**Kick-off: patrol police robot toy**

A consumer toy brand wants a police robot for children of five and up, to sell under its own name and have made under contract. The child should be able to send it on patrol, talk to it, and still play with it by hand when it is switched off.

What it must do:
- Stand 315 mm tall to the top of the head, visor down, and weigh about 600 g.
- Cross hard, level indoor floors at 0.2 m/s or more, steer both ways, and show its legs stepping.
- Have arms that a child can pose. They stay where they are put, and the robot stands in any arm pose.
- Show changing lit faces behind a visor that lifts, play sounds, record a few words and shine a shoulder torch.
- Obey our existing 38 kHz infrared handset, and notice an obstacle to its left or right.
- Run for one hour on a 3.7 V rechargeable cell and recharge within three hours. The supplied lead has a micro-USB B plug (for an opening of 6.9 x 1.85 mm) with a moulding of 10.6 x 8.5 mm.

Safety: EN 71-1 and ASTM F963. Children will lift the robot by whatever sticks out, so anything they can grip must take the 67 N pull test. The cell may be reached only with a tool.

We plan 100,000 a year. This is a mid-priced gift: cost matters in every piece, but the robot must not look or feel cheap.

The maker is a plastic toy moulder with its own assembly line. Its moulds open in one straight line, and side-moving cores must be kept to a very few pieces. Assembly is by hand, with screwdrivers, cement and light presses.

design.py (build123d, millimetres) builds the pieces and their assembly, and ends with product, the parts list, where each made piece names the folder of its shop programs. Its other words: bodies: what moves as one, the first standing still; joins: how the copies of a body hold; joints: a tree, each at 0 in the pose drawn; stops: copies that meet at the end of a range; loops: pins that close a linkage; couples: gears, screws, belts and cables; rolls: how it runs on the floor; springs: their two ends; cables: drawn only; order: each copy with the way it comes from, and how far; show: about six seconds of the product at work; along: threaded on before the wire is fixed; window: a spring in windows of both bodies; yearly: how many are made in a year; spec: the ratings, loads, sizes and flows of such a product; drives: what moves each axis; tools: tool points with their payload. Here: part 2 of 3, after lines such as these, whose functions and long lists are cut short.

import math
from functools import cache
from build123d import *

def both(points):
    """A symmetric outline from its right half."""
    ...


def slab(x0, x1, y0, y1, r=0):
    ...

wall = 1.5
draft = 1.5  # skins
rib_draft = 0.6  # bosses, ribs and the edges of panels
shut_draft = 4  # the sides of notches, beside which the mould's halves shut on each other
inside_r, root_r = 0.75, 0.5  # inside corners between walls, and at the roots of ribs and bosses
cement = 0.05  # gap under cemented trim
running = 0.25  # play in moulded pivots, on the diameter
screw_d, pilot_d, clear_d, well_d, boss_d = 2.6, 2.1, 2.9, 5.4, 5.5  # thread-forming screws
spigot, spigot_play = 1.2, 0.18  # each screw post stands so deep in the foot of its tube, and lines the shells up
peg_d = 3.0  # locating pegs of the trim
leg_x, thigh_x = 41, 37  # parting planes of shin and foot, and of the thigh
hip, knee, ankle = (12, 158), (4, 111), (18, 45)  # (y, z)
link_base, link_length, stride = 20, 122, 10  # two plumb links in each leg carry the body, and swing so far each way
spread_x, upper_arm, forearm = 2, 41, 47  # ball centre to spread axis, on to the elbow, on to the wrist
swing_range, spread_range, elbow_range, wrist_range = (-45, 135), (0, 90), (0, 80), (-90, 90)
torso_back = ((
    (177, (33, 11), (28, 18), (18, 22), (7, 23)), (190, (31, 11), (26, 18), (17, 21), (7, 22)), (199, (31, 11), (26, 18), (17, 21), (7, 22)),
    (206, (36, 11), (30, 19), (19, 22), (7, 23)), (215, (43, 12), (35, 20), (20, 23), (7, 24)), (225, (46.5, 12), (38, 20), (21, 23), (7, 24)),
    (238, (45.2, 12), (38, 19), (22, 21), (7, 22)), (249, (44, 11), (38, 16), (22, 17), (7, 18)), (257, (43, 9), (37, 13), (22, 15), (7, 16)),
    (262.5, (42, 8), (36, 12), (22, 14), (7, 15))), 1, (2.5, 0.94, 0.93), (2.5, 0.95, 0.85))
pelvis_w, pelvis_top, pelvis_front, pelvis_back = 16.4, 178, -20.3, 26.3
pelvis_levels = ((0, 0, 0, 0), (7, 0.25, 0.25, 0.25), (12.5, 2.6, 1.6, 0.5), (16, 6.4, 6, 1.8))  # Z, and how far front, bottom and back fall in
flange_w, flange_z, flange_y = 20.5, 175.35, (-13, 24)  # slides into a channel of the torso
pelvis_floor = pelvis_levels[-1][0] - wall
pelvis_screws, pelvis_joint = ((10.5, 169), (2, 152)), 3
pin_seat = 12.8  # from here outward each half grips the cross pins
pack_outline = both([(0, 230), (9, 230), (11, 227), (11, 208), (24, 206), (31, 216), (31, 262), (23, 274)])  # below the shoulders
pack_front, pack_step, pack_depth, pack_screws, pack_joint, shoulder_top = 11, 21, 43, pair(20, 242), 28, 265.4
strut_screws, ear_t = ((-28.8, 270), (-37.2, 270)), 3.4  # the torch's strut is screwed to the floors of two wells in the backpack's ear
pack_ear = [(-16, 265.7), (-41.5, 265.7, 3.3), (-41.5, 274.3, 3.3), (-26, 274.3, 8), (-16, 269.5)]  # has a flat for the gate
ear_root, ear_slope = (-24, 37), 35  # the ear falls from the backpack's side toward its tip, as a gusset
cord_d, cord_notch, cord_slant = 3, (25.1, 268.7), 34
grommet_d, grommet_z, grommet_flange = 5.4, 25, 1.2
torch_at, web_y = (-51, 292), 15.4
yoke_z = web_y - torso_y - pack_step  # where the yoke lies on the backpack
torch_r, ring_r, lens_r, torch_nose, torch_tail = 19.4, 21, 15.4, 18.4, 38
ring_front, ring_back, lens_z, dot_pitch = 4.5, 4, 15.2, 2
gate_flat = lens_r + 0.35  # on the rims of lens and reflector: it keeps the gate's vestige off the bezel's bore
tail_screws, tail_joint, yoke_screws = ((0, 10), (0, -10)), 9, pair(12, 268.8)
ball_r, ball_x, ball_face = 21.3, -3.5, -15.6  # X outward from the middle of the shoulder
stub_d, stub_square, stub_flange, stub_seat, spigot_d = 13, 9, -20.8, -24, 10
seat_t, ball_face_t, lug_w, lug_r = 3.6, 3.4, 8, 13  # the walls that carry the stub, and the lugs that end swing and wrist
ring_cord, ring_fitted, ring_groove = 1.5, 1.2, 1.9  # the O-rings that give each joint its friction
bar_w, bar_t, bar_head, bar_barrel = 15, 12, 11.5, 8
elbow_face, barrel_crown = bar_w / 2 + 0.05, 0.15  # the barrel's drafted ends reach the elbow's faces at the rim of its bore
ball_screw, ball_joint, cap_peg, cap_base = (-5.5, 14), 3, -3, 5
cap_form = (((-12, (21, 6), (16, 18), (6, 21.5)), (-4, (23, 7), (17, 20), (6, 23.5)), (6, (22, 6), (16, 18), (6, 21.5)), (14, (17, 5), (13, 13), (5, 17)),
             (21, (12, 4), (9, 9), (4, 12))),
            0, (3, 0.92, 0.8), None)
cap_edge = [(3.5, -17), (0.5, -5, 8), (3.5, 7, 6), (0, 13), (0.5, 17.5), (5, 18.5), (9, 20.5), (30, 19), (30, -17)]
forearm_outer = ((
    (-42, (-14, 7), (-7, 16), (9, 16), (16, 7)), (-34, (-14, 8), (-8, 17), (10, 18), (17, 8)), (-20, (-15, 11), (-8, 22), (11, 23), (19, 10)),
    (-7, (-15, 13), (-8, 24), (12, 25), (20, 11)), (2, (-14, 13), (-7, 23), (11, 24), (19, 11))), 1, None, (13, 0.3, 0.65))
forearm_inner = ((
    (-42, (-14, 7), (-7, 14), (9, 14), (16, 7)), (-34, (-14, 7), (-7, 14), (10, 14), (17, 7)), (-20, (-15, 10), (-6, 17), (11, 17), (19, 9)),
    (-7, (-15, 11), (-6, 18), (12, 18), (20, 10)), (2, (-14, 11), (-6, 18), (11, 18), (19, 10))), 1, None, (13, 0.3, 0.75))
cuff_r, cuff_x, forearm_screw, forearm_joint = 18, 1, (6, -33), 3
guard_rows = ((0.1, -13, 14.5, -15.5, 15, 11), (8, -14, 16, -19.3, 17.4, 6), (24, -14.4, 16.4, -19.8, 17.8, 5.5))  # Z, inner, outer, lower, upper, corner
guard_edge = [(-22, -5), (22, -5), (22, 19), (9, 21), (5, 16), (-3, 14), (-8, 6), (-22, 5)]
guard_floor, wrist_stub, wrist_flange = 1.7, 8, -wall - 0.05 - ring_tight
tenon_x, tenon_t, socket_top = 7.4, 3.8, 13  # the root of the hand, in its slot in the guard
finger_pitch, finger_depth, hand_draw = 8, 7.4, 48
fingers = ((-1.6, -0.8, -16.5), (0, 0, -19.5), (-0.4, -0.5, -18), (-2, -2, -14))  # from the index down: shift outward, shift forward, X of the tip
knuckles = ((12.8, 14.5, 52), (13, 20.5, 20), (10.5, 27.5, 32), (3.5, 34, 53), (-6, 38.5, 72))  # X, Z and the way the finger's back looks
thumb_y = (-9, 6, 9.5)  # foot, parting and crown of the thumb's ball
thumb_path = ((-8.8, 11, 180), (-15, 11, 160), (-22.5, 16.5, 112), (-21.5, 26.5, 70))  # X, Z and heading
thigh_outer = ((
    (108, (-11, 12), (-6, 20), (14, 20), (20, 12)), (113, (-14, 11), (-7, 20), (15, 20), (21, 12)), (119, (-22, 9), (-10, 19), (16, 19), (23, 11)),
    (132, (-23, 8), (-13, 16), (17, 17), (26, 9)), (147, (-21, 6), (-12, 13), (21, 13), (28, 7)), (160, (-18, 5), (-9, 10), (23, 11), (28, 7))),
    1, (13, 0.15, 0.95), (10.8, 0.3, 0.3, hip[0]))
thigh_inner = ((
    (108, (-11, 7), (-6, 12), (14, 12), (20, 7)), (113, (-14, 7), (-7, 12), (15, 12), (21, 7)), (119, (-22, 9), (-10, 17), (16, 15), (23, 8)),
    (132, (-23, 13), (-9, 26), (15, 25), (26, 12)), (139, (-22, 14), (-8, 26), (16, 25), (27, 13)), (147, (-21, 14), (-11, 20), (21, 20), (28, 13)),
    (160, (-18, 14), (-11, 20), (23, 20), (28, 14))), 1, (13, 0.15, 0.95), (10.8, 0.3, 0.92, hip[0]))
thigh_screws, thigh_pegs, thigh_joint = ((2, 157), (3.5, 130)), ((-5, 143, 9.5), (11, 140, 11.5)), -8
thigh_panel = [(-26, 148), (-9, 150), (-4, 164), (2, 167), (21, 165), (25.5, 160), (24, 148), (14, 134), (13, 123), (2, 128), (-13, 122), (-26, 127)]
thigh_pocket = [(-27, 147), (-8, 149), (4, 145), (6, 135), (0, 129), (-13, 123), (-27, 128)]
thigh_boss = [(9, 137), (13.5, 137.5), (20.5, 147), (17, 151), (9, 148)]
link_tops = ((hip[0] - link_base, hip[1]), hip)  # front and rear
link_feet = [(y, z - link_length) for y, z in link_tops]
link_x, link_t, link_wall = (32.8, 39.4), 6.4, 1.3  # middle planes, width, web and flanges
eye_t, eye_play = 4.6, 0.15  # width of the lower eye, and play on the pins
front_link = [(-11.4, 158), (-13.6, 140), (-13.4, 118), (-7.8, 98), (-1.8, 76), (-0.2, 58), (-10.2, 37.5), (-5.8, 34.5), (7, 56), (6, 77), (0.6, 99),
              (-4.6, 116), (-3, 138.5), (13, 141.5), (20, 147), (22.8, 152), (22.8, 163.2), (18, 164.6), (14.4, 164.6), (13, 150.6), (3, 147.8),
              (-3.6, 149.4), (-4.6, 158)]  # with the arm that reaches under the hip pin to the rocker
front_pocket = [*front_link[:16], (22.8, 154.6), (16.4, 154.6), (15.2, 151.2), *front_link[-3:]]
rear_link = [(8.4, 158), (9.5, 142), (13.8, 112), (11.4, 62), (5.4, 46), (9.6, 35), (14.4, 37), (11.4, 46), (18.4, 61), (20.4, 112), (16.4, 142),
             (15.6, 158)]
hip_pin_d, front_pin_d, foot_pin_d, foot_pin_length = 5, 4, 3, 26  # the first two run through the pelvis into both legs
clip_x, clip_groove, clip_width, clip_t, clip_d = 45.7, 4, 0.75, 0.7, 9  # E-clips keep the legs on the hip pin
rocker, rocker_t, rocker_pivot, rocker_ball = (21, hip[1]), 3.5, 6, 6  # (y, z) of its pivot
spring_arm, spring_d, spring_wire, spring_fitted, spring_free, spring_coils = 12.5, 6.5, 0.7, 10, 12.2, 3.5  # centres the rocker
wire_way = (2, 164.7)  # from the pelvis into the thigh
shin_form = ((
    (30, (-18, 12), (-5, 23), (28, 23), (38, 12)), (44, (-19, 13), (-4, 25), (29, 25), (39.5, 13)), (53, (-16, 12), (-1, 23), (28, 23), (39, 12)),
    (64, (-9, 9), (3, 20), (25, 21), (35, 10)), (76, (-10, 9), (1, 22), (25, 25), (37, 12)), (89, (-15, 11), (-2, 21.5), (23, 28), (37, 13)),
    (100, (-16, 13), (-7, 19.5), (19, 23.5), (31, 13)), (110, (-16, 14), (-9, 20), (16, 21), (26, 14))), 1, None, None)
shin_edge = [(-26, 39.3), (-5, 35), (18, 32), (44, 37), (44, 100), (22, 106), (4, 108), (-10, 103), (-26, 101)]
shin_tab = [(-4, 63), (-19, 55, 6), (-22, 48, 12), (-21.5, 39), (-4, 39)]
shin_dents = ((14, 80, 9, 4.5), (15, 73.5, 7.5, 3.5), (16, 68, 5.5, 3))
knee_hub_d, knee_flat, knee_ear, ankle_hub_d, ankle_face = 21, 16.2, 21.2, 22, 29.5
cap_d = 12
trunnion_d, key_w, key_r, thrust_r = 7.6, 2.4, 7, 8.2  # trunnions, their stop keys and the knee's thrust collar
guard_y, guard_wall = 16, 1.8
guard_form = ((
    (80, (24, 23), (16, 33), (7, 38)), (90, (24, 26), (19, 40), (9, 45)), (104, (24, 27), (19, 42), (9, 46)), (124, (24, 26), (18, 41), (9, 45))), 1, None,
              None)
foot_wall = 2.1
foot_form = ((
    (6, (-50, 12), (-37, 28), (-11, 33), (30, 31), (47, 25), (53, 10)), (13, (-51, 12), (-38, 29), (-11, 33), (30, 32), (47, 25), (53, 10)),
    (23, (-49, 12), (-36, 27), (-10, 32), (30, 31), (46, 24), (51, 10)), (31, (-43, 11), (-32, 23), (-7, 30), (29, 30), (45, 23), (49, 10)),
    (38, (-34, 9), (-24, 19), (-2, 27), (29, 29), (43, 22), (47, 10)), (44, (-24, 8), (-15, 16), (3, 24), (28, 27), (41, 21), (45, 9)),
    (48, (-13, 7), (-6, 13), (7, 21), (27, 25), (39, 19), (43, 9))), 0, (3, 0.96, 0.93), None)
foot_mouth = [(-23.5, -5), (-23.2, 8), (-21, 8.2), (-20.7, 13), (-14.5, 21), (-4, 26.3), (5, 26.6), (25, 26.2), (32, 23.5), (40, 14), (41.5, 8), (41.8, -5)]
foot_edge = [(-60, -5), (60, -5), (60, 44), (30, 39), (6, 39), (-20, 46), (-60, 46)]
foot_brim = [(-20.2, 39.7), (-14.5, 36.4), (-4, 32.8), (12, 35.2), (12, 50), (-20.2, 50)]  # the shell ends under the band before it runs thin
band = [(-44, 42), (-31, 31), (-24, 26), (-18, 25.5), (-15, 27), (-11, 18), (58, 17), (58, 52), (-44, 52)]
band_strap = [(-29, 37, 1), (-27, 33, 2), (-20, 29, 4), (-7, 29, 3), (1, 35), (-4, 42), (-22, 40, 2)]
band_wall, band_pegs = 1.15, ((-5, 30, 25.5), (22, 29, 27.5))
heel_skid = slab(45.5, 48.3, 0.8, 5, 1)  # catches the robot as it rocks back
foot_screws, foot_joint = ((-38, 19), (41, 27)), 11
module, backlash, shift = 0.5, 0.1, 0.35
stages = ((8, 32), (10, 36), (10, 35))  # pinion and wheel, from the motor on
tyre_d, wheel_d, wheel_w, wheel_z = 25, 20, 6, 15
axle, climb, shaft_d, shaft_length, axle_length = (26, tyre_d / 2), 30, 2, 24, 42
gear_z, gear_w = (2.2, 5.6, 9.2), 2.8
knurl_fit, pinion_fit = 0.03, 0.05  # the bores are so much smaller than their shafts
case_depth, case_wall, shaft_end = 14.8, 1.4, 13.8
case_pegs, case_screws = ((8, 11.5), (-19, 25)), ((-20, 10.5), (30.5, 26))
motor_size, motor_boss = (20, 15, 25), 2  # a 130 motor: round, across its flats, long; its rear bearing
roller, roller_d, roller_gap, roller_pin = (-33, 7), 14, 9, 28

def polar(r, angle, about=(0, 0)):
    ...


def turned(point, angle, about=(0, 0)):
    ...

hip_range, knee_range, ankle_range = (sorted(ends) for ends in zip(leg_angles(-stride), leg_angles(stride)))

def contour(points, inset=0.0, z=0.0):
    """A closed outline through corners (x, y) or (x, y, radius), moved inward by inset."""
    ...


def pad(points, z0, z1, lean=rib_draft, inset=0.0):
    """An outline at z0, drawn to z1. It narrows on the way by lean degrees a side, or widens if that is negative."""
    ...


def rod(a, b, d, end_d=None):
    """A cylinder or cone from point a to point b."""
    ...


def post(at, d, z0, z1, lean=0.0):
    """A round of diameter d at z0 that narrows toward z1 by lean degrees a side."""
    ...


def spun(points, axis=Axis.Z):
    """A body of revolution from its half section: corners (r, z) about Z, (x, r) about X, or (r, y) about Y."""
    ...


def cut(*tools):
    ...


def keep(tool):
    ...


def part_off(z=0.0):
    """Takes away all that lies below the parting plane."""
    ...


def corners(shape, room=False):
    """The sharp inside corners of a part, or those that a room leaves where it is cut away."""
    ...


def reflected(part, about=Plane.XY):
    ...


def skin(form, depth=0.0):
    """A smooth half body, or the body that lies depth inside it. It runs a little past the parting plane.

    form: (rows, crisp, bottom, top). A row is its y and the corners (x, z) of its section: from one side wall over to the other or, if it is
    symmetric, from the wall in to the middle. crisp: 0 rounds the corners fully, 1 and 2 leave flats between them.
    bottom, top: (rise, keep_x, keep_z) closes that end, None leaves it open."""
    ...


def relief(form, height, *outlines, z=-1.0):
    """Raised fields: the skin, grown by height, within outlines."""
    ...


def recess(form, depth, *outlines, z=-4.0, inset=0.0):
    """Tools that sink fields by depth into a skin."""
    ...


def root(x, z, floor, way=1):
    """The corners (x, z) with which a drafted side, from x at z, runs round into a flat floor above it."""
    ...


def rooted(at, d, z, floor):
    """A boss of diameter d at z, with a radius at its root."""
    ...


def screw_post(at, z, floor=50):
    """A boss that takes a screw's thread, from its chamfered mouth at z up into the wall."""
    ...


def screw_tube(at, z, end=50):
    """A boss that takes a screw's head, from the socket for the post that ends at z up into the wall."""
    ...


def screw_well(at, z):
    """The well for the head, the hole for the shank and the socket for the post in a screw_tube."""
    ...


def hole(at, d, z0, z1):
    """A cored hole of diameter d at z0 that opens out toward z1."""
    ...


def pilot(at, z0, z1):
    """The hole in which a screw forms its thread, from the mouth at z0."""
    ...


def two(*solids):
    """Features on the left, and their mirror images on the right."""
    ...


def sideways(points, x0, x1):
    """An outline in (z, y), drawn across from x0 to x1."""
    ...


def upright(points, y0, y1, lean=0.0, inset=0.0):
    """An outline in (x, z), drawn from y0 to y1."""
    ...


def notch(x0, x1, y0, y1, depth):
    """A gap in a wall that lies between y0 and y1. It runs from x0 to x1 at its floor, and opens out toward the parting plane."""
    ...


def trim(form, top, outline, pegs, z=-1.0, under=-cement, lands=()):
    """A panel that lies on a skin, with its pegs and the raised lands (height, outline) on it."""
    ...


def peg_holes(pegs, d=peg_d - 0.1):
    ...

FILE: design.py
def pelvis_half(bosses):
    """Half the pelvis, drawn like a leg: the seats of both cross pins, two cheeks that carry the rocker, and the pocket of its spring."""
    def level(z, front, bottom, back, inset=0.0):
        x0, x1, top = pelvis_front + front, pelvis_back - back, pelvis_top - z * 0.012 + 3 * inset
        return contour([(x0, top), (x0 + 0.2, 163, 20), (x0 + 5, 150.5 + bottom / 2, 8), (-3, 145 + bottom, 10), (17, 145 + bottom, 8),
                        (x1, 147.5 + bottom / 2, 4), (x1, top)], inset, z - inset * (z > 10))

    (y, z), slit, seat, r = rocker, rocker_t / 2 + 0.15, spring_fitted / 2, spring_d / 2 + 0.2
    cheeks = [upright([(x0, 0), (x1, 0), *root(x1, 0, pelvis_floor), *root(x0, 0, pelvis_floor, -1)[::-1]], 140, 180)
              & pad(slab(0, 40, 141, z + spring_arm + 4.5), 0, 30, -rib_draft) for x0, x1 in ((y - 5.2, y - slit - 0.15), (y + slit + 0.15, 30))]
    with BuildPart() as room:
        add(Solid.make_loft([level(at - (at == 0), *row, wall) for at, *row in pelvis_levels], ruled=True))
        cut(*(rooted(p, d + 3.6, 0, pelvis_floor) for p, d in zip(link_tops, (front_pin_d, hip_pin_d))), *bosses, *cheeks)
    with BuildPart() as half:
        add(Solid.make_loft([level(*row) for row in pelvis_levels], ruled=True))
        add([pad(slab(*flange_y, flange_z, pelvis_top - 0.1), 14.6, flange_w), post(hip, hip_pin_d + 4, 15, pelvis_w, 3)])
        cut(room.part)
        cut(*(bore for p, d in zip(link_tops, (front_pin_d, hip_pin_d)) for bore in (post(p, d - 0.05, 0, 30), hole(p, d + 0.2, pin_seat, -1))),
            *(Pos(*p) * spun([(0, pelvis_w - 0.9), (d / 2 - 0.1, pelvis_w - 0.9), (d / 2 + 0.5, pelvis_w + 0.1), (0, pelvis_w + 0.1)])
              for p, d in zip(link_tops, (front_pin_d, hip_pin_d))),
            rod((y - 4.8, z, 0), (30, z, 0), rocker_pivot + eye_play), pad(slab(y - r, y + r, z + spring_arm - r, z + spring_arm + r), -1, seat, 1),
            pad(slab(y - slit - 0.2, y + slit + 0.2, z - 7.4, z + 11.2), 9, 30, -rib_draft),
            pad(slab(wire_way[0] - 3, wire_way[0] + 3, wire_way[1] - 2.5, 190, 2), 12, 30, -rib_draft))
    return half.part


@cache
def make_pelvis_left_half():
    with BuildPart() as half:
        add(pelvis_half([screw_post(p, pelvis_joint, pelvis_floor) for p in pelvis_screws]))
        cut(*(pilot(p, pelvis_joint, 13.8) for p in pelvis_screws))
    return half.part


@cache
def make_pelvis_right_half():
    with BuildPart() as half:
        add(pelvis_half([rooted(p, well_d + 2.2, -pelvis_joint - spigot, pelvis_floor) for p in pelvis_screws]))
        add([screw_tube(p, -pelvis_joint, 0.5) for p in pelvis_screws])
        cut(*(tool for p in pelvis_screws for tool in screw_well(p, -pelvis_joint)))
        mirror(about=Plane.XY, mode=Mode.REPLACE)
    return half.part


@cache
def make_pelvis_plate():
    # The rocker: as one front link swings forward, its arm lowers one ball, and the other swings the other leg back. X across, Z forward
    reach, half, r = link_x[0], rocker_t / 2, spring_d / 2 + 0.15
    with BuildPart() as plate:
        add(pad(both([(0, -5.8), (reach - 3.4, -2.4), (reach - 1, -2.2), (reach - 1, 2.2), (reach - 3.4, 2.4), (8.4, 9.6), (7.6, spring_arm + r + 2, 1.5)]), 0, half, 1))
        add(two(Pos(reach, 0) * (Solid.make_sphere(rocker_ball / 2) & pad(slab(-5, 5, -5, 5), 0, half, 0))))
        add(Pos(0, 0, half) * spun([(0, 0), (rocker_pivot / 2, 0), (rocker_pivot / 2 - 0.03, 2.6), (rocker_pivot / 2 - 0.3, 2.9), (0, 2.9)]))
        cut(pad(slab(-spring_fitted / 2, spring_fitted / 2, spring_arm - r, spring_arm + r), 0, 5, -rib_draft), hole((0, 0), 2.6, 0, 9))
        mirror(about=Plane.XY)
    return plate.part


@cache
def make_centring_spring():
    with BuildPart() as spring:
        with BuildSketch():
            Circle(spring_d / 2)
            Circle(spring_d / 2 - spring_wire, mode=Mode.SUBTRACT)
        extrude(amount=spring_fitted)
    return spring.part


@cache
def make_backpack():
    with BuildPart() as room:
        add(pad(pack_outline, pack_front - 1, pack_depth - wall, 5, inset=wall - 0.1))
        cut(*(screw_tube(p, pack_joint) for p in pack_screws),
            *(pad([(x - 2.7, y - 2.7, 2.5), (x + 2.7, y - 2.7, 2.5), (x + 2.7, 280), (x - 2.7, 280)], pack_step, 50, -rib_draft) for x, y in yoke_screws))
        fillet(corners(room.part, room=True).filter_by_position(Axis.Z, pack_step + 1, pack_depth), inside_r)
    with BuildPart() as pack:
        add(pad(pack_outline, pack_front, pack_depth, 5))
        chamfer(pack.edges().group_by(Axis.Z)[-1], 0.8)
        add([pad(slab(-14, 14, y, y + 2), pack_depth - 0.5, pack_depth + 1, 10) for y in range(248, 266, 4)])
        add(pad(pack_ear, pack_step, ear_root[1], 1) - upright([ear_root, polar(25, 180 + ear_slope, ear_root), polar(25, 135, ear_root)], 260, 280))
        cut(room.part)
        cut(skin(torso_back, -0.1), pad(slab(-40, 40, shoulder_top - 0.2, 290), pack_step, 0, -shut_draft),
            *(tool for p in pack_screws for tool in screw_well(p, pack_joint)), *(pilot(p, pack_step, 32) for p in yoke_screws))
        r = grommet_d / 2 + cement
        cut(Pos(*cord_notch) * Rot(0, 0, cord_slant - 90) * upright(both([(r + 0.1, pack_step - 0.1), (r, grommet_z + r, r - 0.1)]), -3, 3),
            *(tool for p in strut_screws for tool in (hole(p, clear_d, pack_step - 1, pack_step + ear_t + 1), hole(p, well_d, pack_step + ear_t, pack_depth))))
        mirror(about=Plane.XY, mode=Mode.REPLACE)
    return pack.part


# ======================================================================== torch


@cache
def make_torch_bracket():
    """The ring round the torch with its cradle and strut, and the yoke that closes the top of the backpack."""
    (x, y), (inner, outer) = torch_at, strut_screws
    front = 11
    strut = [(x + 6, y - 17), (-38, shoulder_top), (-22.5, shoulder_top), (-22.5, 267.5), (x + 17, y - 9)]
    ring = [(0, -wall), (torch_r - 0.1, -wall, inside_r), (torch_r, -ring_back), (ring_r - 0.1, -ring_back), (ring_r, -wall), (ring_r - 0.2, ring_front),
            (torch_r, ring_front), (torch_r - 0.1, 0, inside_r), (0, 0)]
    bore = Pos(x, y) * spun([(0, yoke_z - 1), (ring_r - 0.2, yoke_z - 1), (ring_r - 0.4, -wall), (ring_r - 0.2, front + 1), (0, front + 1)])
    with BuildPart() as room:
        add(pad([(x + 8, y - 18), (-37, 267), (-25, 267), (x + 15, y - 10)], yoke_z - 1, front - 2, 1))
        cut(post(torch_at, 2 * ring_r + 3.2, yoke_z - 2, front, -rib_draft),
            pad(slab(inner[0] - boss_d / 2, 0, 255, inner[1] + boss_d / 2, 2.4), yoke_z - 2, front, -rib_draft),
            pad(slab(-60, outer[0] + boss_d / 2, 255, y), yoke_z - 2, front, -rib_draft))
        fillet(corners(room.part, room=True).filter_by_position(Axis.Z, yoke_z, front), inside_r)
    with BuildPart() as bracket:
        add([pad([torch_at, *(polar(40, a, torch_at) for a in (232, 285, 345))], -wall, z, 2) for z in (yoke_z - 1, front)])
        keep(post(torch_at, 2 * ring_r + 4.4, yoke_z, front - 2, 1))
        add([pad(strut, yoke_z, front, 1), pad([(27.9, shoulder_top), (22.6, 273), (-28, 273), (-28, shoulder_top)], yoke_z, yoke_z + wall, 2),
             pad(slab(19.5, 26.4, shoulder_top, shoulder_top + wall), yoke_z, -3)])
        cut(bore)
        cut(room.part, pad([(-38.5, 269.5), (-36.5, 267.2), (-25.5, 267.2), (-32.5, 277)], front - 0.6, front + 1, -10))
        add([Pos(x, y) * spun(ring), pad(slab(x - ring_r - 1.5, x - torch_r + 0.3, y - 8, y + 1), -wall, ring_front - 0.5,
                                         3) - post(torch_at, 2 * torch_r + 1, -5, 9),
             *(post((x + a, y + b), boss_d, -tail_joint, -1, -rib_draft) for a, b in tail_screws)])
        fillet(corners(bracket.part).filter_by(lambda edge: edge.is_closed), root_r)
        cut(hole(torch_at, 5.15, -3, 2), *(pilot(p, yoke_z, front - 3) for p in strut_screws),
            *(pilot((x + a, y + b), -tail_joint, -1) for a, b in tail_screws), *(hole(p, clear_d, yoke_z - 1, yoke_z + 3) for p in yoke_screws))
    return bracket.part


@cache
def make_torch_bezel():
    with BuildPart() as bezel:
        add(spun([(torch_r - 1.5, 0.05), (torch_r - 0.6, 0.05), (torch_r - 0.15, 0.5), (torch_r - 0.08, ring_front), (torch_r + 0.1, ring_front + 0.1),
                  (18.6, torch_nose - 3), (18, torch_nose - 2.8), (17.9, torch_nose, 1), (lens_r + 0.4, torch_nose), (lens_r, lens_z + 1.6),
                  (lens_r + 1.1, lens_z + 1.6), (lens_r + 1.15, lens_z - 1.6)]))
        add([Rot(0, 0, a) * pad(slab(18.1, 20.2, -1, 1), ring_front + 0.1, torch_nose - 3.5, 2) for a in range(30, 360, 60)])
    return bezel.part


@cache
def make_torch_lens():
    dots = [((i + j / 2) * dot_pitch, j * dot_pitch * math.sqrt(3) / 2) for i in range(-12, 13) for j in range(-9, 10)]
    with BuildPart() as lens:
        add(post((0, 0), 2 * lens_r + 2, 0, 1.6, 1))
        keep(pad(slab(-20, gate_flat, -20, 20), 0, 2, 1))
        add([post(p, 1.4, 1.6, 2, 40) for p in dots if math.hypot(*p) < lens_r - 0.9])
    return lens.part


@cache
def make_reflector():
    with BuildPart() as reflector:
        with BuildSketch(Plane.XZ):
            with BuildLine():
                ThreePointArc((2.8, 1.2), (10, 6.6), (lens_r - 0.4, lens_z))
                Polyline((lens_r - 0.4, lens_z), (lens_r + 1, lens_z), (lens_r + 0.95, lens_z - 1.1), (lens_r + 0.5, lens_z - 1.1))
                ThreePointArc((lens_r + 0.5, lens_z - 1.1), (11, 5.8), (4.2, 0.5))
                Polyline((4.2, 0.5), (4.1, 0), (2.7, 0), (2.8, 1.2))
            make_face()
        revolve(axis=Axis.Z)
        keep(pad(slab(-20, gate_flat, -20, 20), lens_z + 1, -1, 1))
    return reflector.part


@cache
def make_torch_tail():
    """Z runs backward. The barrel is widest where its lugs begin."""
    waist = 12
    outside = [(0, wall + 0.05), (torch_r - 0.7, wall + 0.05), (torch_r - 0.4, wall + 0.35), (torch_r - 0.33, ring_back + 0.1), (torch_r + 0.4, ring_back + 0.2),
               (torch_r + 0.5, waist - 3), (ring_r - 0.6, waist - 2.8), (ring_r - 0.5, waist), (ring_r - 0.6, waist + 3),
               (torch_r + 0.5, waist + 3.2), (torch_r + 0.3, torch_tail - 9), (torch_r - 0.2, torch_tail - 8.7),
               (torch_r - 0.4, torch_tail, 5), (0, torch_tail)]
    with BuildPart() as room:
        add(spun([(0, 0), (torch_r - 1.65, 0), (torch_r - 2.1, torch_tail - wall, 3.6), (0, torch_tail - wall)]))
        cut(*(screw_tube(p, tail_joint) for p in tail_screws))
    with BuildPart() as tail:
        add(spun(outside))
        add([pad(slab(-3.5, 3.5, 18.5, 24, 1), waist, torch_tail - 10, 2), pad(slab(-22.4, -17, -8, 1, 0.8), waist, torch_tail - 13, 1)])
        cut(room.part)
        cut(*(tool for p in tail_screws for tool in screw_well(p, tail_joint)), hole((0, 0), grommet_d + cement, torch_tail - 3, torch_tail + 1))
        mirror(about=Plane.XY, mode=Mode.REPLACE)
    return tail.part


@cache
def make_cord_grommet():
    # Its flange lies inside the wall, and a knot in the cord bears on it when the cord is pulled
    r = grommet_d / 2
    with BuildPart() as grommet:
        with BuildSketch(Plane.XZ):
            add(Face(contour([(cord_d / 2 + 0.1, -grommet_flange), (r + 0.7, -grommet_flange), (r + 0.65, 0), (r, 0), (r - 0.05, 2), (r - 0.3, 4),
                              (cord_d / 2, 4)])))
        revolve(axis=Axis.Z)
    return grommet.part


# ======================================================================== arms


def bar_sweep(at, half, first, last, z1):
    """The slot in which a bar swings about a point between two headings."""
    side = lambda heading, way, reach: polar(reach, heading, polar(half + 0.1, heading + way * 90, at))
    between = [polar(45, first + (last - first) * k / 4, at) for k in (1, 2, 3)]
    return pad([side(first, -1, 0), side(first, -1, 40), *between, side(last, 1, 40), side(last, 1, 0)], -5, z1)


def thrust_post(at, z):
    """A screw post with fins, on whose ends a link's face bears."""
    return [screw_post(at, z - spigot), *(Pos(*at) * Rot(0, 0, a) * pad(slab(-5.6, 5.6, -0.55, 0.55), z, 40, -rib_draft) for a in (0, 90))]


def ring_tube(at, face):
    """The axle of a link, with the shoulder that squeezes its O-ring."""
    return [screw_tube(at, spigot - face), post(at, 11.4, face + ring_fitted, 50, -rib_draft)]


def ball_half(bosses):
    behind = lambda x: spun([(x, 0), (x + 1.3, 30), (-40, 30), (-40, 0)], Axis.X)
    crease = [(-1, 6), (-3, -2), (-8.4, -9.2), (-13.6, -11.4), (-13.6, -10.2), (-9.1, -8.3), (-4, -1.5), (-2.1, 6)]
    with BuildPart() as room:
        with Locations((ball_x, 0, 0)):
            Sphere(ball_r - wall, rotation=(0, 90, 0))
        cut(behind(ball_face + ball_face_t))
        add(bar_sweep((spread_x, 0), bar_w / 2, spread_range[0] - 90, spread_range[1] - 90, bar_t / 2 + 0.3))
        cut(*bosses)
    with BuildPart() as ball:
        with Locations((ball_x, 0, 0)):
            Sphere(ball_r, rotation=(0, 90, 0))
        cut(behind(ball_face))
        cut(pad(crease, 5, 30, -2) - Solid.make_sphere(ball_r - 0.45, Plane((ball_x, 0, 0), z_dir=(1, 0, 0))))
        cut(room.part)
        part_off()
        half = (stub_square + 0.2) / math.sqrt(2)
        cut(sideways([(0, half), (half, 0), (0, -half), (-half, 0)], ball_face - 1, ball_face + ball_face_t + 1),
            rod((cap_peg, ball_r - 2.9, 0), (cap_peg, 25, 0), 4.1))
    return ball.part


@cache
def make_left_shoulder_front():
    with BuildPart() as ball:
        add(ball_half([*thrust_post((spread_x, 0), bar_t / 2), screw_post(ball_screw, ball_joint)]))
        cut(pilot((spread_x, 0), bar_t / 2 - spigot, 18.5), pilot(ball_screw, ball_joint, 13.5))
    return ball.part


@cache
def make_right_shoulder_back():
    spots = (((spread_x, 0), spigot - bar_t / 2), (ball_screw, -ball_joint))
    with BuildPart() as ball:
        add(ball_half([*ring_tube(spots[0][0], bar_t / 2), screw_tube(*spots[1])]))
        add([screw_tube(*spot, 0.5) for spot in spots])
        cut(*(tool for spot in spots for tool in screw_well(*spot)))
    return ball.part


def make_right_shoulder_front():
    return reflected(make_left_shoulder_front())


def make_left_shoulder_back():
    return reflected(make_right_shoulder_back())


@cache
def shoulder_stub_blank():
    # Square in the ball and round in the torso, with a lug behind its flange that ends the swing
    neck, end, r = (ball_face + 0.1, ball_face + ball_face_t + 0.35), stub_seat - seat_t - 0.6, stub_d / 2
    with BuildPart() as stub:
        add([spun([(end, 0), (end, spigot_d / 2 - 0.4), (end + 0.5, spigot_d / 2), (stub_seat + 0.1, spigot_d / 2), (stub_seat + 0.2, r),
                   (stub_flange - 0.05, r), (stub_flange, 8.5), (-18.3, 8.5), (-18.2, r), (neck[0] - 0.05, r), (neck[0], 0)], Axis.X),
             spun([(neck[1], 0), (neck[1] + 0.1, 6.8), (neck[1] + 1.5, 6.8), (neck[1] + 1.6, 0)], Axis.X),
             sideways(both([(stub_square / 2 - 0.05, -stub_square / 2), (stub_square / 2, 0), (stub_square / 2 - 0.05, stub_square / 2)]), neck[0] - 1,
                      neck[1] + 1),
             upright(slab(stub_seat + 0.35, stub_flange + 0.2, -lug_w / 2, lug_w / 2), 4, lug_r, rib_draft)])
        cut(upright(slab(stub_seat + 1.9, stub_flange + 0.6, 1.7 - lug_w / 2, lug_w / 2 - 1.7), 4.4, lug_r + 1, -rib_draft))
    return stub.part


def shoulder_stub_slide():
    return [rod((-60, 0, 0), (-9, 0, 0), 7.6, 5.7)]


@cache
def make_shoulder_stub():
    with BuildPart() as stub:
        add(shoulder_stub_blank())
        cut(*shoulder_stub_slide())
    return stub.part


@cache
def make_shoulder_cap():
    """X fore and aft, Y outward, Z up."""
    dimple = lambda r: two(Solid.make_sphere(r, Plane((17.2, 0, 21.6), z_dir=(0, 1, 0))))
    with BuildPart() as room:
        add(skin(cap_form, wall))
        cut(*dimple(7.2 + wall), post((0, cap_peg), 3.9, ball_r - cap_base - 2.5, 40, -rib_draft))
    with BuildPart() as cap:
        add(skin(cap_form))
        add(relief(cap_form, 0.9, both([(0, 13), (6, 13), (12, 10), (24, 11.5), (24, 24)]), z=-2))
        cut(*dimple(7.2))
        cut(room.part)
        keep(sideways(cap_edge, -30, 30))
        cut(Solid.make_sphere(ball_r + cement, Plane((0, ball_x, -cap_base), z_dir=(0, 1, 0))) - post((0, cap_peg), 6, 0, 30))
    return cap.part


@cache
def make_upper_arm_half():
    """Two of these, face to face, are an upper arm."""
    w, t, end = bar_w / 2, bar_t / 2, -upper_arm
    barrel = lambda r, x: Pos(0, end) * spun([(-x, 0), (barrel_crown - x, r), (x - barrel_crown, r), (x, 0)], Axis.X)
    with BuildPart() as room:
        add([post((0, 0), 2 * bar_head - 3, -2, t - 1.5, 1), pad(slab(1.9 - w, w - 1.9, end, 0), -2, t - 1.5, 1), barrel(bar_barrel - 1.5, w - 1.5)])
        cut(post((0, 0), 10.8, -3, 9, -1), *two(pad(slab(1.3, 12, -24.3, -19.7, 2), -3, 9, -1)))
        fillet(corners(room.part, room=True).filter_by_position(Axis.Z, 1, t).filter_by_position(Axis.Y, -19, bar_head), inside_r)
    with BuildPart() as link:
        add([post((0, 0), 2 * bar_head, -1, t, 1), pad(slab(-w, w, end, 0), -1, 2.5), pad(slab(0.5 - w, w - 0.5, end, 0), 2, 4.4),
             pad(slab(1.1 - w, w - 1.1, end, 0), 4, t), barrel(bar_barrel, elbow_face + barrel_crown / 2)])
        cut(room.part)
        cut(*two(pad(slab(2, 3.2, 8 + end, -13), t - 0.4, t + 1, -10)))
        part_off()
        add(post((3.6, -22), 2.2, 0, -2.5, 1))
        cut(hole((0, 0), 8.1, t + 1, -1), rod((-10, end, 0), (10, end, 0), 8.2), post((-3.6, -22), 2.3, -1, 3, 1))
    return link.part


def forearm_half(form, hub_z, bosses):
    about_wrist = lambda points: Pos(cuff_x, -forearm) * spun(points, Axis.Y)
    with BuildPart() as room:
        add([skin(form, wall), about_wrist([(0, wall - 0.1), (cuff_r - wall, wall + 0.35), (cuff_r - wall, 5.5), (10, 8), (0, 8)]),
             bar_sweep((0, 0), bar_t / 2, 90 + elbow_range[0], 90 + elbow_range[1], elbow_face + 0.3)])
        cut(*bosses)
    with BuildPart() as shell:
        add([skin(form), about_wrist([(0, -0.1), (cuff_r, 0.4, 1), (cuff_r, 7, 1), (10, 11), (0, 11)]), post((0, 0), 17, hub_z - 4.5, hub_z, 12)])
        cut(*recess(form, 0.5, [(5, -14), (9, -10), (15, -12), (14, -30), (11, -27), (5, -25)], z=8),
            spun([(4.2, hub_z + 1), (4.5, hub_z - 0.6), (5.6, hub_z - 0.6), (5.9, hub_z + 1)]))
        cut(room.part)
        cut(rod((cuff_x, -forearm - 2, 0), (cuff_x, 3 - forearm, 0), spigot_d + running))
        part_off()
    return shell.part


@cache
def make_left_forearm_outer():
    with BuildPart() as shell:
        add(forearm_half(forearm_outer, 25.5, [*thrust_post((0, 0), elbow_face), screw_post(forearm_screw, forearm_joint)]))
        cut(pilot((0, 0), elbow_face - spigot, 23), pilot(forearm_screw, forearm_joint, 16),
            *recess(forearm_outer, 0.4, *(slab(-4 - w / 2, w / 2 - 4, y - h / 2, y + h / 2, h * 0.4)
                                          for y, w, h in ((-15, 6, 3.5), (-21, 5, 3), (-26, 4, 2.5))), z=12))
    return shell.part


@cache
def make_right_forearm_inner():
    stops = [pad(slab(cuff_x + way * (lug_r - 3), cuff_x + way * lug_r, 1 - forearm, 4.8 - forearm), lug_w / 2 + 0.03, 30, -rib_draft) for way in (-1, 1)]
    with BuildPart() as shell:
        add(forearm_half(forearm_inner, 19.5, [*ring_tube((0, 0), elbow_face), screw_tube(forearm_screw, -forearm_joint), *stops]))
        add([screw_tube((0, 0), spigot - elbow_face, 0.5), screw_tube(forearm_screw, -forearm_joint, 0.5)])
        cut(*screw_well((0, 0), spigot - elbow_face), *screw_well(forearm_screw, -forearm_joint))
    return shell.part


def make_right_forearm_outer():
    return reflected(make_left_forearm_outer())


def make_left_forearm_inner():
    return reflected(make_right_forearm_inner())


def wrist_key(play, z0, z1):
    """The flatted spigot by which the guard turns the wrist stub."""
    return post((0, 0), 7.6 + 2 * play, z0, z1, rib_draft) & pad(slab(-5, 5, -3.1 - play, 3.1 + play), z0, z1)

@cache
def make_wrist_stub():
    # Turns in the cuff, with Z running on toward the hand
    back = wrist_flange - wall
    with BuildPart() as stub:
        add([spun([(0, 0.1), (spigot_d / 2, 0.1), (spigot_d / 2 + 0.03, wrist_flange), (8, wrist_flange), (8.03, back), (5.2, back),
                   (5.1, -wrist_stub), (0, -wrist_stub)]),
             pad(slab(6, lug_r, -lug_w / 2, lug_w / 2), back, wrist_flange)])
        cut(wrist_key(0.1, 1, wall - wrist_stub), post((0, 0), clear_d, -10, 0))
    return stub.part


@cache
def make_left_wrist_guard():
    """X toward the back of the hand, Y toward the thumb, Z on to the fingers."""
    level = lambda z, x0, x1, y0, y1, r, inset: contour(slab(x0, x1, y0, y1, r), inset, z)
    back = tenon_x + tenon_t + cement
    with BuildPart() as room:
        add(Solid.make_loft([level(z, *row[1:], inset) for z, row, inset in zip((guard_floor, 8.4, 25), guard_rows, (1.2, 1.5, 1.5))], ruled=True))
        # A cross wall and three ribs make the slot for the hand; the thumb stands against the wall, in a low fence
        cut(pad(slab(tenon_x - cement - 1.8, tenon_x - cement, -30, 30), 1, socket_top),
            *(pad(slab(back, 20, y - 0.7, y + 0.7), 1, socket_top - 1) for y in (-7, -0.5, 6)),
            *(pad(slab(-20, tenon_x - 1, y, y + 1.2), 1, guard_floor + 2.5) for y in (thumb_y[0] - 1.35, thumb_y[2] + cement)))
        fillet(corners(room.part, room=True).filter_by_position(Axis.Z, 0, socket_top).filter_by(lambda edge: abs(edge.center().Z - 8.4) > 0.01), root_r)
    with BuildPart() as guard:
        add(Solid.make_loft([level(*row, 0) for row in guard_rows], ruled=True))
        add([rod((15.3, y, 8.5), (15.4, y, 22), 3.4, 4) for y in (8, 2, -4, -10)])
        add(Solid.make_loft([contour(slab(2, 7, 15.8, 17.6), 0, 7), contour(slab(-1, 10, 16, 18.8), 0, 10), contour(slab(-2, 11, 16, 19.2), 0, 24)], ruled=True))
        cut(room.part)
        keep(upright(guard_edge, -30, 30))
        add(wrist_key(0, 0.5, wall - wrist_stub))
        cut(pilot((0, 0), wall - wrist_stub, 3))
    return guard.part


def make_right_wrist_guard():
    return reflected(make_left_wrist_guard())


def digit(stations, section):
    """A finger or its hollow, through stations (plane, sizes)."""
    return Solid.make_loft([plane * contour(section(*sizes)) for plane, *sizes in stations], ruled=True)


def jointed(path, rings=False):
    """Stations (x, z, angle, sink) along a path, with a crease at each of its joints, or a ring between two creases."""
    between = lambda a, b, d: [u + (v - u) * d / math.dist(a[:2], b[:2]) for u, v in zip(a, b)]
    out = [(*path[0], 0)]
    for a, b, c in zip(path, path[1:], path[2:]):
        flank = ((2.4, 0), (1.3, 0.5)) if rings else ((1.3, 0),)
        out += [*((*between(b, a, d), sink) for d, sink in flank), (*b, 0 if rings else 0.6), *((*between(b, c, d), sink) for d, sink in flank[::-1])]
    return [*out, (*between(path[-1], path[-2], 1.5), 0), (*path[-1], 1.2)]


@cache
def make_left_hand():
    """Four curled fingers, hollow toward the palm. Drawn in the guard's frame, then tipped into the mould's line of draw."""
    w, tip_z, back = finger_pitch / 2, 41, tenon_x + tenon_t
    across = lambda x, y, z, angle: Plane((x, y, z), x_dir=(0, 1, 0), z_dir=(math.sin(math.radians(angle)), 0, -math.cos(math.radians(angle))))
    solid = lambda sink: both([(w + 0.6, -12), (w + 0.3, -2.2 - sink / 2), (w - 1.4 - sink / 2, -sink)])
    hollow = lambda top: both([(w - 1, -14), (w - 1.6, -top)])
    palm_side = [polar(-finger_depth, a, (x, z)) for x, z, a in (*knuckles[1:], (-30, tip_z + 1, 86))]
    with BuildPart() as hand:
        pockets = []
        for k, (dx, dz, tip) in enumerate(fingers):
            y, path = 11 - k * finger_pitch, [*((x + dx, z + dz, a) for x, z, a in knuckles), (tip, tip_z + dz, hand_draw - 4)]
            add(digit([(across(x, y, z, a), sink) for x, z, a, sink in jointed(path, True)[:-2]] + [(across(tip, y, *path[-1][1:]), 0.3)], solid))
            ends = [(*path[1][:2], hand_draw + 4), *path[2:-1], (tip + 2.5, tip_z + dz - 0.5, hand_draw - 6)]
            pockets.append(digit([(across(x, y, z, a), 2.6) for x, z, a in ends], hollow))
        add(pad([(0, -14.6), (back, -14), (back, 12.4), (0, 13)], guard_floor + cement, 15, 0)
            & sideways([(0, -8), (10, -17.6), (16, -17.6), (16, 15.6), (10, 15.6), (0, 7.6)], -1, 20))
        cut(upright([(tenon_x + 1.5, guard_floor - 1), (tenon_x, guard_floor + 0.5), (tenon_x - 0.1, 14), *palm_side, (-30, -2)], -30, 30))
        cut(*pockets)
    with BuildPart() as tipped:
        add(hand.part, rotation=(0, hand_draw - 90, 0))
    return tipped.part


def make_right_hand():
    return reflected(make_left_hand())


@cache
def make_left_thumb():
    """The thumb with the ball of the palm, hollow from below."""
    foot, y, crown = thumb_y
    side = tenon_x - 2 * cement - 1.8
    palm = [(-10.5, guard_floor + cement, wall + 1.2), (side, guard_floor + cement, wall + 1.2), (side, 15, 3), (-3, 19, 4), (-11, 13, 4)]
    across = lambda x, z, heading: Plane((x, y, z), x_dir=(math.sin(math.radians(heading)), 0, -math.cos(math.radians(heading))),
                                         z_dir=(math.cos(math.radians(heading)), 0, math.sin(math.radians(heading))))
    drafted = lambda row: [(plane * Rot(draft * ((k == 0) - (k == len(row) - 1)), 0, 0), *sizes) for k, (plane, *sizes) in enumerate(row)]
    groove = [(-11.6, 11, 172, 0.6), (-12.2, 11.1, 172, 0), *((*p, 0) for p in thumb_path[1:3]), (-21.9, 23.6, 80, 0), (-21.8, 24.2, 80, 0.6)]
    with BuildPart() as room:
        add(upright(palm, foot - 1, y + 1.8, rib_draft, inset=wall))
        fillet(room.edges().group_by(Axis.Y)[-1], inside_r)
    with BuildPart() as thumb:
        add([upright(palm, y, crown, 20), upright(palm, y, foot, rib_draft)])
        add(digit(drafted([(across(x, z, a), sink) for x, z, a, sink in jointed(thumb_path)]),
                  lambda sink: both([(4.3 - sink / 2, 0), (4 - sink, 5.8 - sink / 2), (2.4 - sink / 2, 8 - sink)])))
        cut(room.part, digit(drafted([(across(x, z, a), sink) for x, z, a, sink in groove]),
                             lambda sink: both([(2.5 - sink, -1), (2.1 - sink, 5.8 - sink, 1.2)])))
    return thumb.part


def make_right_thumb():
    return reflected(make_left_thumb())


# ======================================================================== legs


def key(at, angle=0.0):
    """The stop keys of a trunnion, before and behind it."""
    return [turned((at[0] + x, at[1] + y), angle, at) for x, y in slab(-key_r, key_r, -key_w / 2, key_w / 2)]


def keyhole(at, first, last, z0, z1):
    """The bearing of a trunnion, with the sectors in which its keys move between two angles."""
    side = lambda angle, way: [turned((at[0] + x, at[1] + way * key_w / 2), angle, at) for x in (-1, -key_r - 0.6)]
    sector = [*side(first, 1), polar(key_r + 0.8, 180 + (first + last) / 2, at), *side(last, -1)[::-1]]
    return [hole(at, trunnion_d + 0.45, z0, z1), *(pad([turned(p, a, at) for p in sector], z0, z1, -rib_draft) for a in (0, 180))]


def arc_slot(at, about, angles, width, z0, z1, lean=0.0):
    """A slot in which a pin at a point can swing about another through a range."""
    with BuildPart() as slot:
        with BuildSketch(Plane.XY.offset(z0)):
            SlotArc(Edge.make_three_point_arc(*(turned(at, a, about) for a in (angles[0], sum(angles) / 2, angles[1]))), width)
        extrude(amount=z1 - z0, taper=lean)
    return slot.part.solid()


def thigh_half(form, flat, way_out, bosses, holes):
    """What both halves of a thigh share: the flat for the knee, its bearing, and the way out for links and wires."""
    with BuildPart() as room:
        add(skin(form, wall))
        cut(post(knee, knee_hub_d + 5, flat - wall - 0.6, 50, -10), *bosses)
    with BuildPart() as thigh:
        add([skin(form), post(knee, knee_hub_d - 4, 5, flat + 2, 1)])
        cut(post(knee, knee_hub_d + 1.6, flat, 50, -10))
        cut(room.part)
        cut(*keyhole(knee, *knee_range, flat - 5, flat + 3), *holes)
        cut(pad(way_out[0], -6, way_out[1], 2))
        part_off()
    return thigh.part


def lead_in(at, d, z, way):
    """A chamfer at the mouth z of a bore, which runs on along way."""
    return rod((*at, z - 0.1 * way), (*at, z + 0.6 * way), d + 1, d - 0.1)


@cache
def make_left_thigh_outer():
    seat, face, r = clip_x - thigh_x, link_x[1] + link_t / 2 + 0.15 - thigh_x, clip_d / 2 + 0.4
    well = lambda grow: slab(hip[0] - r - grow, hip[0] + r + grow, hip[1] - 7 - r - grow, hip[1] + r + grow, r + grow - 0.2)  # the clip goes on from below
    with BuildPart() as thigh:
        add(thigh_half(thigh_outer, knee_flat + leg_x - thigh_x, ([(3, 90), (34, 90), (34, 125), (3, 125)], 6.5),
                       [*(screw_tube(p, thigh_joint) for p in thigh_screws), post(hip, hip_pin_d + 4, face, 30, -rib_draft), pad(well(1.5), seat - 1.5, 30, -3)], []))
        add([screw_tube(p, thigh_joint, 0.5) for p in thigh_screws])
        cut(*(tool for p in thigh_screws for tool in screw_well(p, thigh_joint)), hole(hip, hip_pin_d + 0.2, seat + 1, -1), lead_in(hip, hip_pin_d + 0.2, face, 1),
            pad(well(0), seat, 20, -rib_draft), *peg_holes(thigh_pegs))
    return thigh.part


@cache
def make_right_thigh_inner():
    """The front pin runs in an arc of this half, whose ends stop the stride. The windows pass the rocker and the motor's plug."""
    face, link_face, arc = thigh_x - pelvis_w - 0.2, thigh_x - link_x[0] + link_t / 2 + 0.15, [-a for a in hip_range]
    bosses = [*(screw_post(p, -thigh_joint) for p in thigh_screws), post(hip, hip_pin_d + 3.6, link_face, 30, -rib_draft),
              arc_slot(link_tops[0], hip, arc, front_pin_d + 4.4, 16, 30, -rib_draft), pad(slab(-30, -5, 145, 146.2), link_face, 30, -rib_draft)]
    holes = [*(pilot(p, -thigh_joint, z) for p, z in zip(thigh_screws, (18.5, 23))),
             pad(slab(wire_way[0] - 4.4, wire_way[0] + 4.4, wire_way[1] - 2.7, wire_way[1] + 2.7, 0.8), 17, 30, -rib_draft),
             pad(slab(rocker[0] - 3.8, rocker[0] + 4, rocker[1] - 5.4, rocker[1] + 8.2, 1), 13, 30, -rib_draft)]
    with BuildPart() as thigh:
        add(thigh_half(thigh_inner, knee_flat + thigh_x - leg_x, ([(-17, 90), (34, 90), (34, 125), (3, 125), (-17, 117.5)], link_face + 0.8), bosses, holes))
        add(post(hip, hip_pin_d + 4, 19.2, face, 3))
        cut(hole(hip, hip_pin_d + 0.15, 21, 5), lead_in(hip, hip_pin_d + 0.15, face, -1), arc_slot(link_tops[0], hip, arc, front_pin_d + 0.35, 14, 21, rib_draft))
    return thigh.part


def make_right_thigh_outer():
    return reflected(make_left_thigh_outer())


def make_left_thigh_inner():
    return reflected(make_right_thigh_inner())


@cache
def make_left_thigh_panel():
    return trim(thigh_outer, 1.5, thigh_panel, thigh_pegs, z=1.5, lands=[(3.2, thigh_pocket), (3, thigh_boss)])


def make_right_thigh_panel():
    return reflected(make_left_thigh_panel())


def shin_half(screwed_into):
    """Half a shin. Its trunnions are the axles of knee and ankle; a screw through each closes the shell."""
    start = 7 if screwed_into else -spigot
    arch = [*(polar(ankle_hub_d / 2 + 3.4, a, ankle) for a in range(10, 161, 25)), *(polar(ankle_hub_d / 2 + 1.4, a, ankle) for a in range(160, 9, -25))]
    lean = lambda rise, angle: rise * math.tan(math.radians(angle))
    # The rim falls away toward the seam
    rim = [contour(shin_edge, lean(max(12 - z, 0), shut_draft - rib_draft) - lean(z + 5, rib_draft), z) for z in (-5, 12, 50)]
    with BuildPart() as room:
        add([skin(shin_form, wall), pad([(p[0], p[1] - 6 * (p[1] < 40), *p[2:]) for p in shin_tab], -2, 5.4, 2, wall),
             post(ankle, ankle_hub_d - 2 * wall, 15, ankle_face - 1.2 - wall, 5)])
        cut(post(knee, knee_hub_d + 0.6, knee_ear - 2.8, 50, -1), post(knee, knee_hub_d + 5, knee_ear - wall, 50, -30))
    with BuildPart() as shin:
        add(skin(shin_form))
        add(relief(shin_form, 0.9, [(-30, 30), (4, 30), (4, 52), (-2, 57), (-30, 58)], arch, z=-2))
        add(pad(shin_tab, -1.5, 7, 2))
        add([post(knee, knee_hub_d + 3.4, knee_ear - 2.4, knee_ear, 3), post(ankle, ankle_hub_d, 21, ankle_face, 5)])
        keep(Solid.make_loft(rim, ruled=True).fuse(post(knee, knee_hub_d - 0.4, -5, 50, -rib_draft)))
        cut(post(knee, knee_hub_d + 1.6, knee_ear, 50, -30), post(ankle, cap_d + 0.6, ankle_face - 1.2, 50, -10),
            *recess(shin_form, 0.45, *(slab(x - w / 2, x + w / 2, y - h / 2, y + h / 2, h * 0.4) for x, y, w, h in shin_dents), z=12))
        cut(room.part)
        part_off()
        add(Pos(*knee) * spun([(thrust_r - 0.05, knee_ear - 1), (thrust_r, knee_flat + 0.2), (thrust_r + 1.3, knee_flat + 0.2), (thrust_r + 1.35, knee_ear - 1)]))
        for at, shoulder_z, face in ((knee, knee_flat + 0.2, knee_ear), (ankle, case_depth + 0.3, ankle_face - 1.2)):
            add([post(at, trunnion_d, start, face - 0.5, -rib_draft), post(at, trunnion_d + 3, shoulder_z, face - 0.5, -rib_draft),
                 pad(key(at), face - 0.5, shoulder_z - 2.4)])
            if screwed_into:
                add(post(at, boss_d, 0, start + 1, -rib_draft))
                cut(post(at, well_d, start + wall, 50, -rib_draft), pilot(at, 0, start + 3))
            else:
                cut(*screw_well(at, 0))
    return shin.part


@cache
def make_shin_left_half():
    return shin_half(True)


@cache
def make_shin_right_half():
    return reflected(shin_half(False))


def hub_cap(face):
    """A disc on a hollow peg that fits a screw well. face: its corners (r, z) from the rim round to the peg's bore."""
    with BuildPart() as cap:
        with BuildSketch(Plane.XZ):
            add(Face(contour([(1.7, -4), (well_d / 2 + 0.02, -4), (well_d / 2 + 0.12, 0), (cap_d / 2, 0), *face])))
        revolve(axis=Axis.Z)
    return cap.part


def domed(head):
    return [(cap_d / 2 - 0.05, head - 0.9), (cap_d / 2 - 2, head - 0.2), (0, head), (0, head - 1.3), (1.6, head - 1.3)]


@cache
def make_knee_cap():
    return hub_cap(domed(2.8))


@cache
def make_knee_bush():
    return hub_cap([(cap_d / 2 - 0.05, 2.2), (3.2, 2.2), (2.8, 1.3), (1.6, 1.3)])


@cache
def make_ankle_cap():
    return hub_cap(domed(2.2))


@cache
def knee_guard_blank():
    """The guard's pad and arms. X across, Z forward."""
    z, y = guard_y - knee[0], knee[1]
    ring = [(z + 1, y + knee_hub_d / 2 + 0.1), *((*polar(knee_hub_d / 2 / math.cos(math.pi / 8), 90 + 45 * (k + 0.5), (z, y)), 10) for k in range(4))]
    rim = slab(z - 16, z + 8.2, y - 8.2, y + 8.2, 8)
    with BuildPart() as guard:
        add(skin(guard_form))
        add(relief(guard_form, 0.9, both([(11, 115), (17, 108), (17, 96), (12, 89), (6, 87.5)]), z=30))
        cut(*two(*recess(guard_form, 0.6, slab(7.5, 12.5, 80, 91.5, 2), z=25)))
        add(two(sideways(rim, 22.6, 30) & pad(slab(-25.2, 25.2, 90, 130), 0, 30, draft)))
        cut(skin(guard_form, guard_wall))
        keep(sideways([*ring, (z + 17, 91, 20), (z + 26, 83.5, 6), (50, 82), (50, 116), (z + 12, 119)], -30, 30))
    return guard.part


def knee_guard_slide(side):
    """What a side slide forms: the eye, the notch between eye and pad, and the flutes of the arm."""
    z, y = guard_y - knee[0], knee[1]
    notch = [(z + 1, y + 16), (z + 8.5, y + 7), (z + 19, y - 5, 2), (z + 25, y - 4, 2), (z + 33, y + 7), (z + 33, y + 16)]
    flute = [(z + 9, y - 6), (z + 18, y - 15), (z + 17, y - 16), (z + 8, y - 7)]
    return [sideways(notch, side * 6, side * 60), rod((side * 18, y, z), (side * 60, y, z), cap_d + 0.2),
            *(sideways([(a - k, b - k) for a, b in flute], side * 23, side * 60) for k in (-1, 1, 3))]


@cache
def make_knee_guard():
    with BuildPart() as guard:
        add(knee_guard_blank())
        cut(*knee_guard_slide(1), *knee_guard_slide(-1))
    return guard.part


def leg_link(outline, pocket, top, foot, pin_d, hub_d, *clear):
    """One side of the leg's parallelogram: an H section, as it stands under the body's weight, with a chamfered eye at each end."""
    with BuildPart() as link:
        add(pad(outline, 0, link_t / 2, 1))
        cut(pad(pocket, link_wall / 2, link_t, -1, inset=link_wall), post(foot, 14, eye_t / 2, link_t, -20), *clear)
        add([post(top, hub_d, 0, link_t / 2, 1), post(foot, foot_pin_d + 4, 0, eye_t / 2, 1)])
        for at, d, face in ((top, pin_d, link_t / 2), (foot, foot_pin_d, eye_t / 2)):
            cut(hole(at, d + eye_play, 0, 9), lead_in(at, d + eye_play, face, -1))
        mirror(about=Plane.XY)
    return link.part


@cache
def make_front_link():
    # The fork at the end of its arm takes a ball of the rocker. If both legs are forced the same way, the link bends until the hip stops hold
    (y, z), jaw = rocker, (rocker_ball + eye_play) / 2
    return leg_link(front_link, front_pocket, link_tops[0], link_feet[0], front_pin_d, front_pin_d + 3.6,
                    pad(slab(y - rocker_t / 2 - 0.65, 30, z - jaw, z + jaw, 0.3), 0, link_t, -rib_draft),
                    arc_slot(hip, link_tops[0], (-stride - 0.5, 2 * stride), hip_pin_d + 0.5, 0, link_t, -rib_draft))


@cache
def make_rear_link():
    return leg_link(rear_link, rear_link, link_tops[1], link_feet[1], hip_pin_d, hip_pin_d + 3.8)


def foot_trim():
    """The mouth in which the shin rocks, and the notch under its hub."""
    return [upright(foot_mouth, 33, 60), post(ankle, ankle_hub_d + 1, 15, 50, -2)]


def foot_half():
    """Half a foot. The rib inside keeps the motor in its pocket."""
    with BuildPart() as room:
        add(skin(foot_form, foot_wall))
        cut(*(post(p, 6.2, case_depth + 0.1, 50, -rib_draft) for p in case_pegs),
            pad(slab(roller[0] - 2.4, roller[0] + 2.4, 2, roller[1] + 2.4, 2), roller_gap, 50, -rib_draft),
            Pos(*motor_axis) * pad(slab(-4.5, 4.5, -0.7, 0.7), motor_size[2] + motor_boss + 0.15, 50, -rib_draft))
    with BuildPart() as foot:
        add(skin(foot_form))
        add(relief(foot_form, 0.7, [(-60, 6), (60, 6), (60, 11.5), (-60, 11.5)], z=-2))
        add(skin(foot_form, -1.3) & pad([(-60, 5), (-40, 5), (-40, 21), (-60, 21)], -1.5, 11, 2))
        add(pad(heel_skid, -1.5, 6, 2))
        cut(*recess(foot_form, band_wall - 0.1, band, inset=-0.2))
        cut(room.part)
        keep(pad(foot_edge, -5, 50))
        cut(pad(foot_brim, 10, 50, -rib_draft))
        cut(*foot_trim(), notch(axle[0] - 11.5, axle[0] + 12, -2, 7, wheel_z + wheel_w + 1), notch(roller[0] - 7.8, roller[0] + 7.8, -2, 7, roller_gap),
            *(post(p, peg_d + 0.2, 10, z, rib_draft) for p, z in zip(case_pegs, (30, 27))),
            hole(roller, shaft_d + 0.03, roller_pin / 2 + 0.1, 5), *peg_holes(band_pegs))
        part_off()
    return foot.part


@cache
def make_left_foot_outer():
    with BuildPart() as foot:
        add(foot_half())
        add([screw_post(p, foot_joint) & skin(foot_form, 1.6) for p in foot_screws])
        cut(*(pilot(p, foot_joint, z) for p, z in zip(foot_screws, (21, 21.5))))
    return foot.part


@cache
def make_right_foot_inner():
    with BuildPart() as foot:
        add(foot_half())
        add([screw_tube(p, -foot_joint) & skin(foot_form, 1.6) for p in foot_screws])
        add([screw_tube(p, -foot_joint, 0.5) for p in foot_screws])
        cut(*(tool for p in foot_screws for tool in screw_well(p, -foot_joint)))
    return foot.part


def make_right_foot_outer():
    return reflected(make_left_foot_outer())


def make_left_foot_inner():
    return reflected(make_right_foot_inner())


@cache
def make_instep_band_left():
    with BuildPart() as strip:
        add(trim(foot_form, 0.2, band, band_pegs, under=band_wall - 0.1 - cement, lands=[(1.3, band_strap)]))
        keep(pad(foot_edge, -5, 50))
        cut(*foot_trim())
        part_off()
    return strip.part


def make_instep_band_right():
    return reflected(make_instep_band_left())


# ======================================================================== foot drive

centres = [module * sum(teeth) / 2 for teeth in stages]
second_shaft = polar(centres[2], 180 - climb, axle)
first_shaft = polar(centres[1], 180, second_shaft)
motor_axis = polar(centres[0], 180, first_shaft)


def gear(teeth, profile_shift, z0, z1):
    """A spur gear of 20 degrees pressure angle, with a tooth on +X."""
    pitch, pressure = module * teeth / 2, math.radians(20)
    base, root, tip = pitch * math.cos(pressure), pitch + module * (profile_shift - 1.25), pitch + module * (1 + min(profile_shift, 0.15))
    involute = lambda a: math.tan(a) - a
    thickness = module * (math.pi / 2 + 2 * profile_shift * math.tan(pressure)) - backlash / 2
    half = lambda r: math.degrees(thickness / 2 / pitch + involute(pressure) - involute(math.acos(min(base / r, 1))))
    start, edges = max(base, root), []
    for k in range(teeth):
        a, following = 360 * k / teeth, 360 * (k + 1) / teeth
        rising, falling = ([(*polar(r, a + way * half(r)), z0) for r in (start, (start + tip) / 2, tip)] for way in (-1, 1))
        floor = [falling[0], *([(*polar(root, a + half(root)), z0), (*polar(root, following - half(root)), z0)] if root < base else []),
                 (*polar(start, following - half(start)), z0)]
        edges += [Edge.make_three_point_arc(*rising), Edge.make_line(rising[2], falling[2]), Edge.make_three_point_arc(*falling[::-1]),
                  *(Edge.make_line(p, q) for p, q in zip(floor, floor[1:]))]
    return Solid.extrude(Face(Wire(edges)), (0, 0, z1 - z0))


def compound_gear(stage):
    """The wheel of one stage with the pinion of the next."""
    with BuildPart() as wheel:
        add([gear(stages[stage][1], -shift, 0, gear_w), gear(stages[stage + 1][0], shift, gear_w, gear_z[stage + 1] + gear_w + 0.2 - gear_z[stage])])
        cut(post((0, 0), shaft_d + 0.2, -1, 10), spun([(3.6, gear_w + 1), (3.7, gear_w - 1.2), (5.9, gear_w - 1.2), (6, gear_w + 1)]))
    return wheel.part


@cache
def make_first_gear():
    return compound_gear(0)


@cache
def make_second_gear():
    return compound_gear(1)


@cache
def make_axle_gear():
    with BuildPart() as wheel:
        add([gear(stages[2][1], -shift, 0, gear_w), post((0, 0), 5, gear_w, case_depth - case_wall - gear_z[2] - 0.2, 1)])
        cut(post((0, 0), shaft_d - knurl_fit, -1, 10), spun([(3.6, gear_w + 1), (3.7, gear_w - 1.2), (6.4, gear_w - 1.2), (6.5, gear_w + 1)]))
    return wheel.part


@cache
def make_pinion():
    with BuildPart() as pinion:
        add(gear(stages[0][0], shift, 0, 5))
        cut(post((0, 0), shaft_d - pinion_fit, -1, 10))
    return pinion.part


def motor_body(play, z0, z1, lean=0.0):
    """The motor's outline about its axis, flats toward X."""
    flat = motor_size[1] / 2 + play
    return post((0, 0), motor_size[0] + 2 * play, z0, z1, lean) & pad(slab(-flat, flat, -20, 20), z0, z1, lean)


@cache
def make_motor():
    with BuildPart() as can:
        add([motor_body(0, 0, -motor_size[2]), post((0, 0), 6, 0, 1.6), post((0, 0), 10, -motor_size[2], -motor_size[2] - motor_boss)])
        add([pad(slab(x - 0.9, x + 0.9, 8.2, 8.5), -motor_size[2], -motor_size[2] - 1.8, 0) for x in (-3, 3)])
        cut(post((0, 0), shaft_d + 0.06, -motor_size[2], 2))
    return can.part


@cache
def make_motor_shaft():
    with BuildPart() as shaft:
        add(post((0, 0), shaft_d, 0.05 - motor_size[2], 9.5))
    return shaft.part
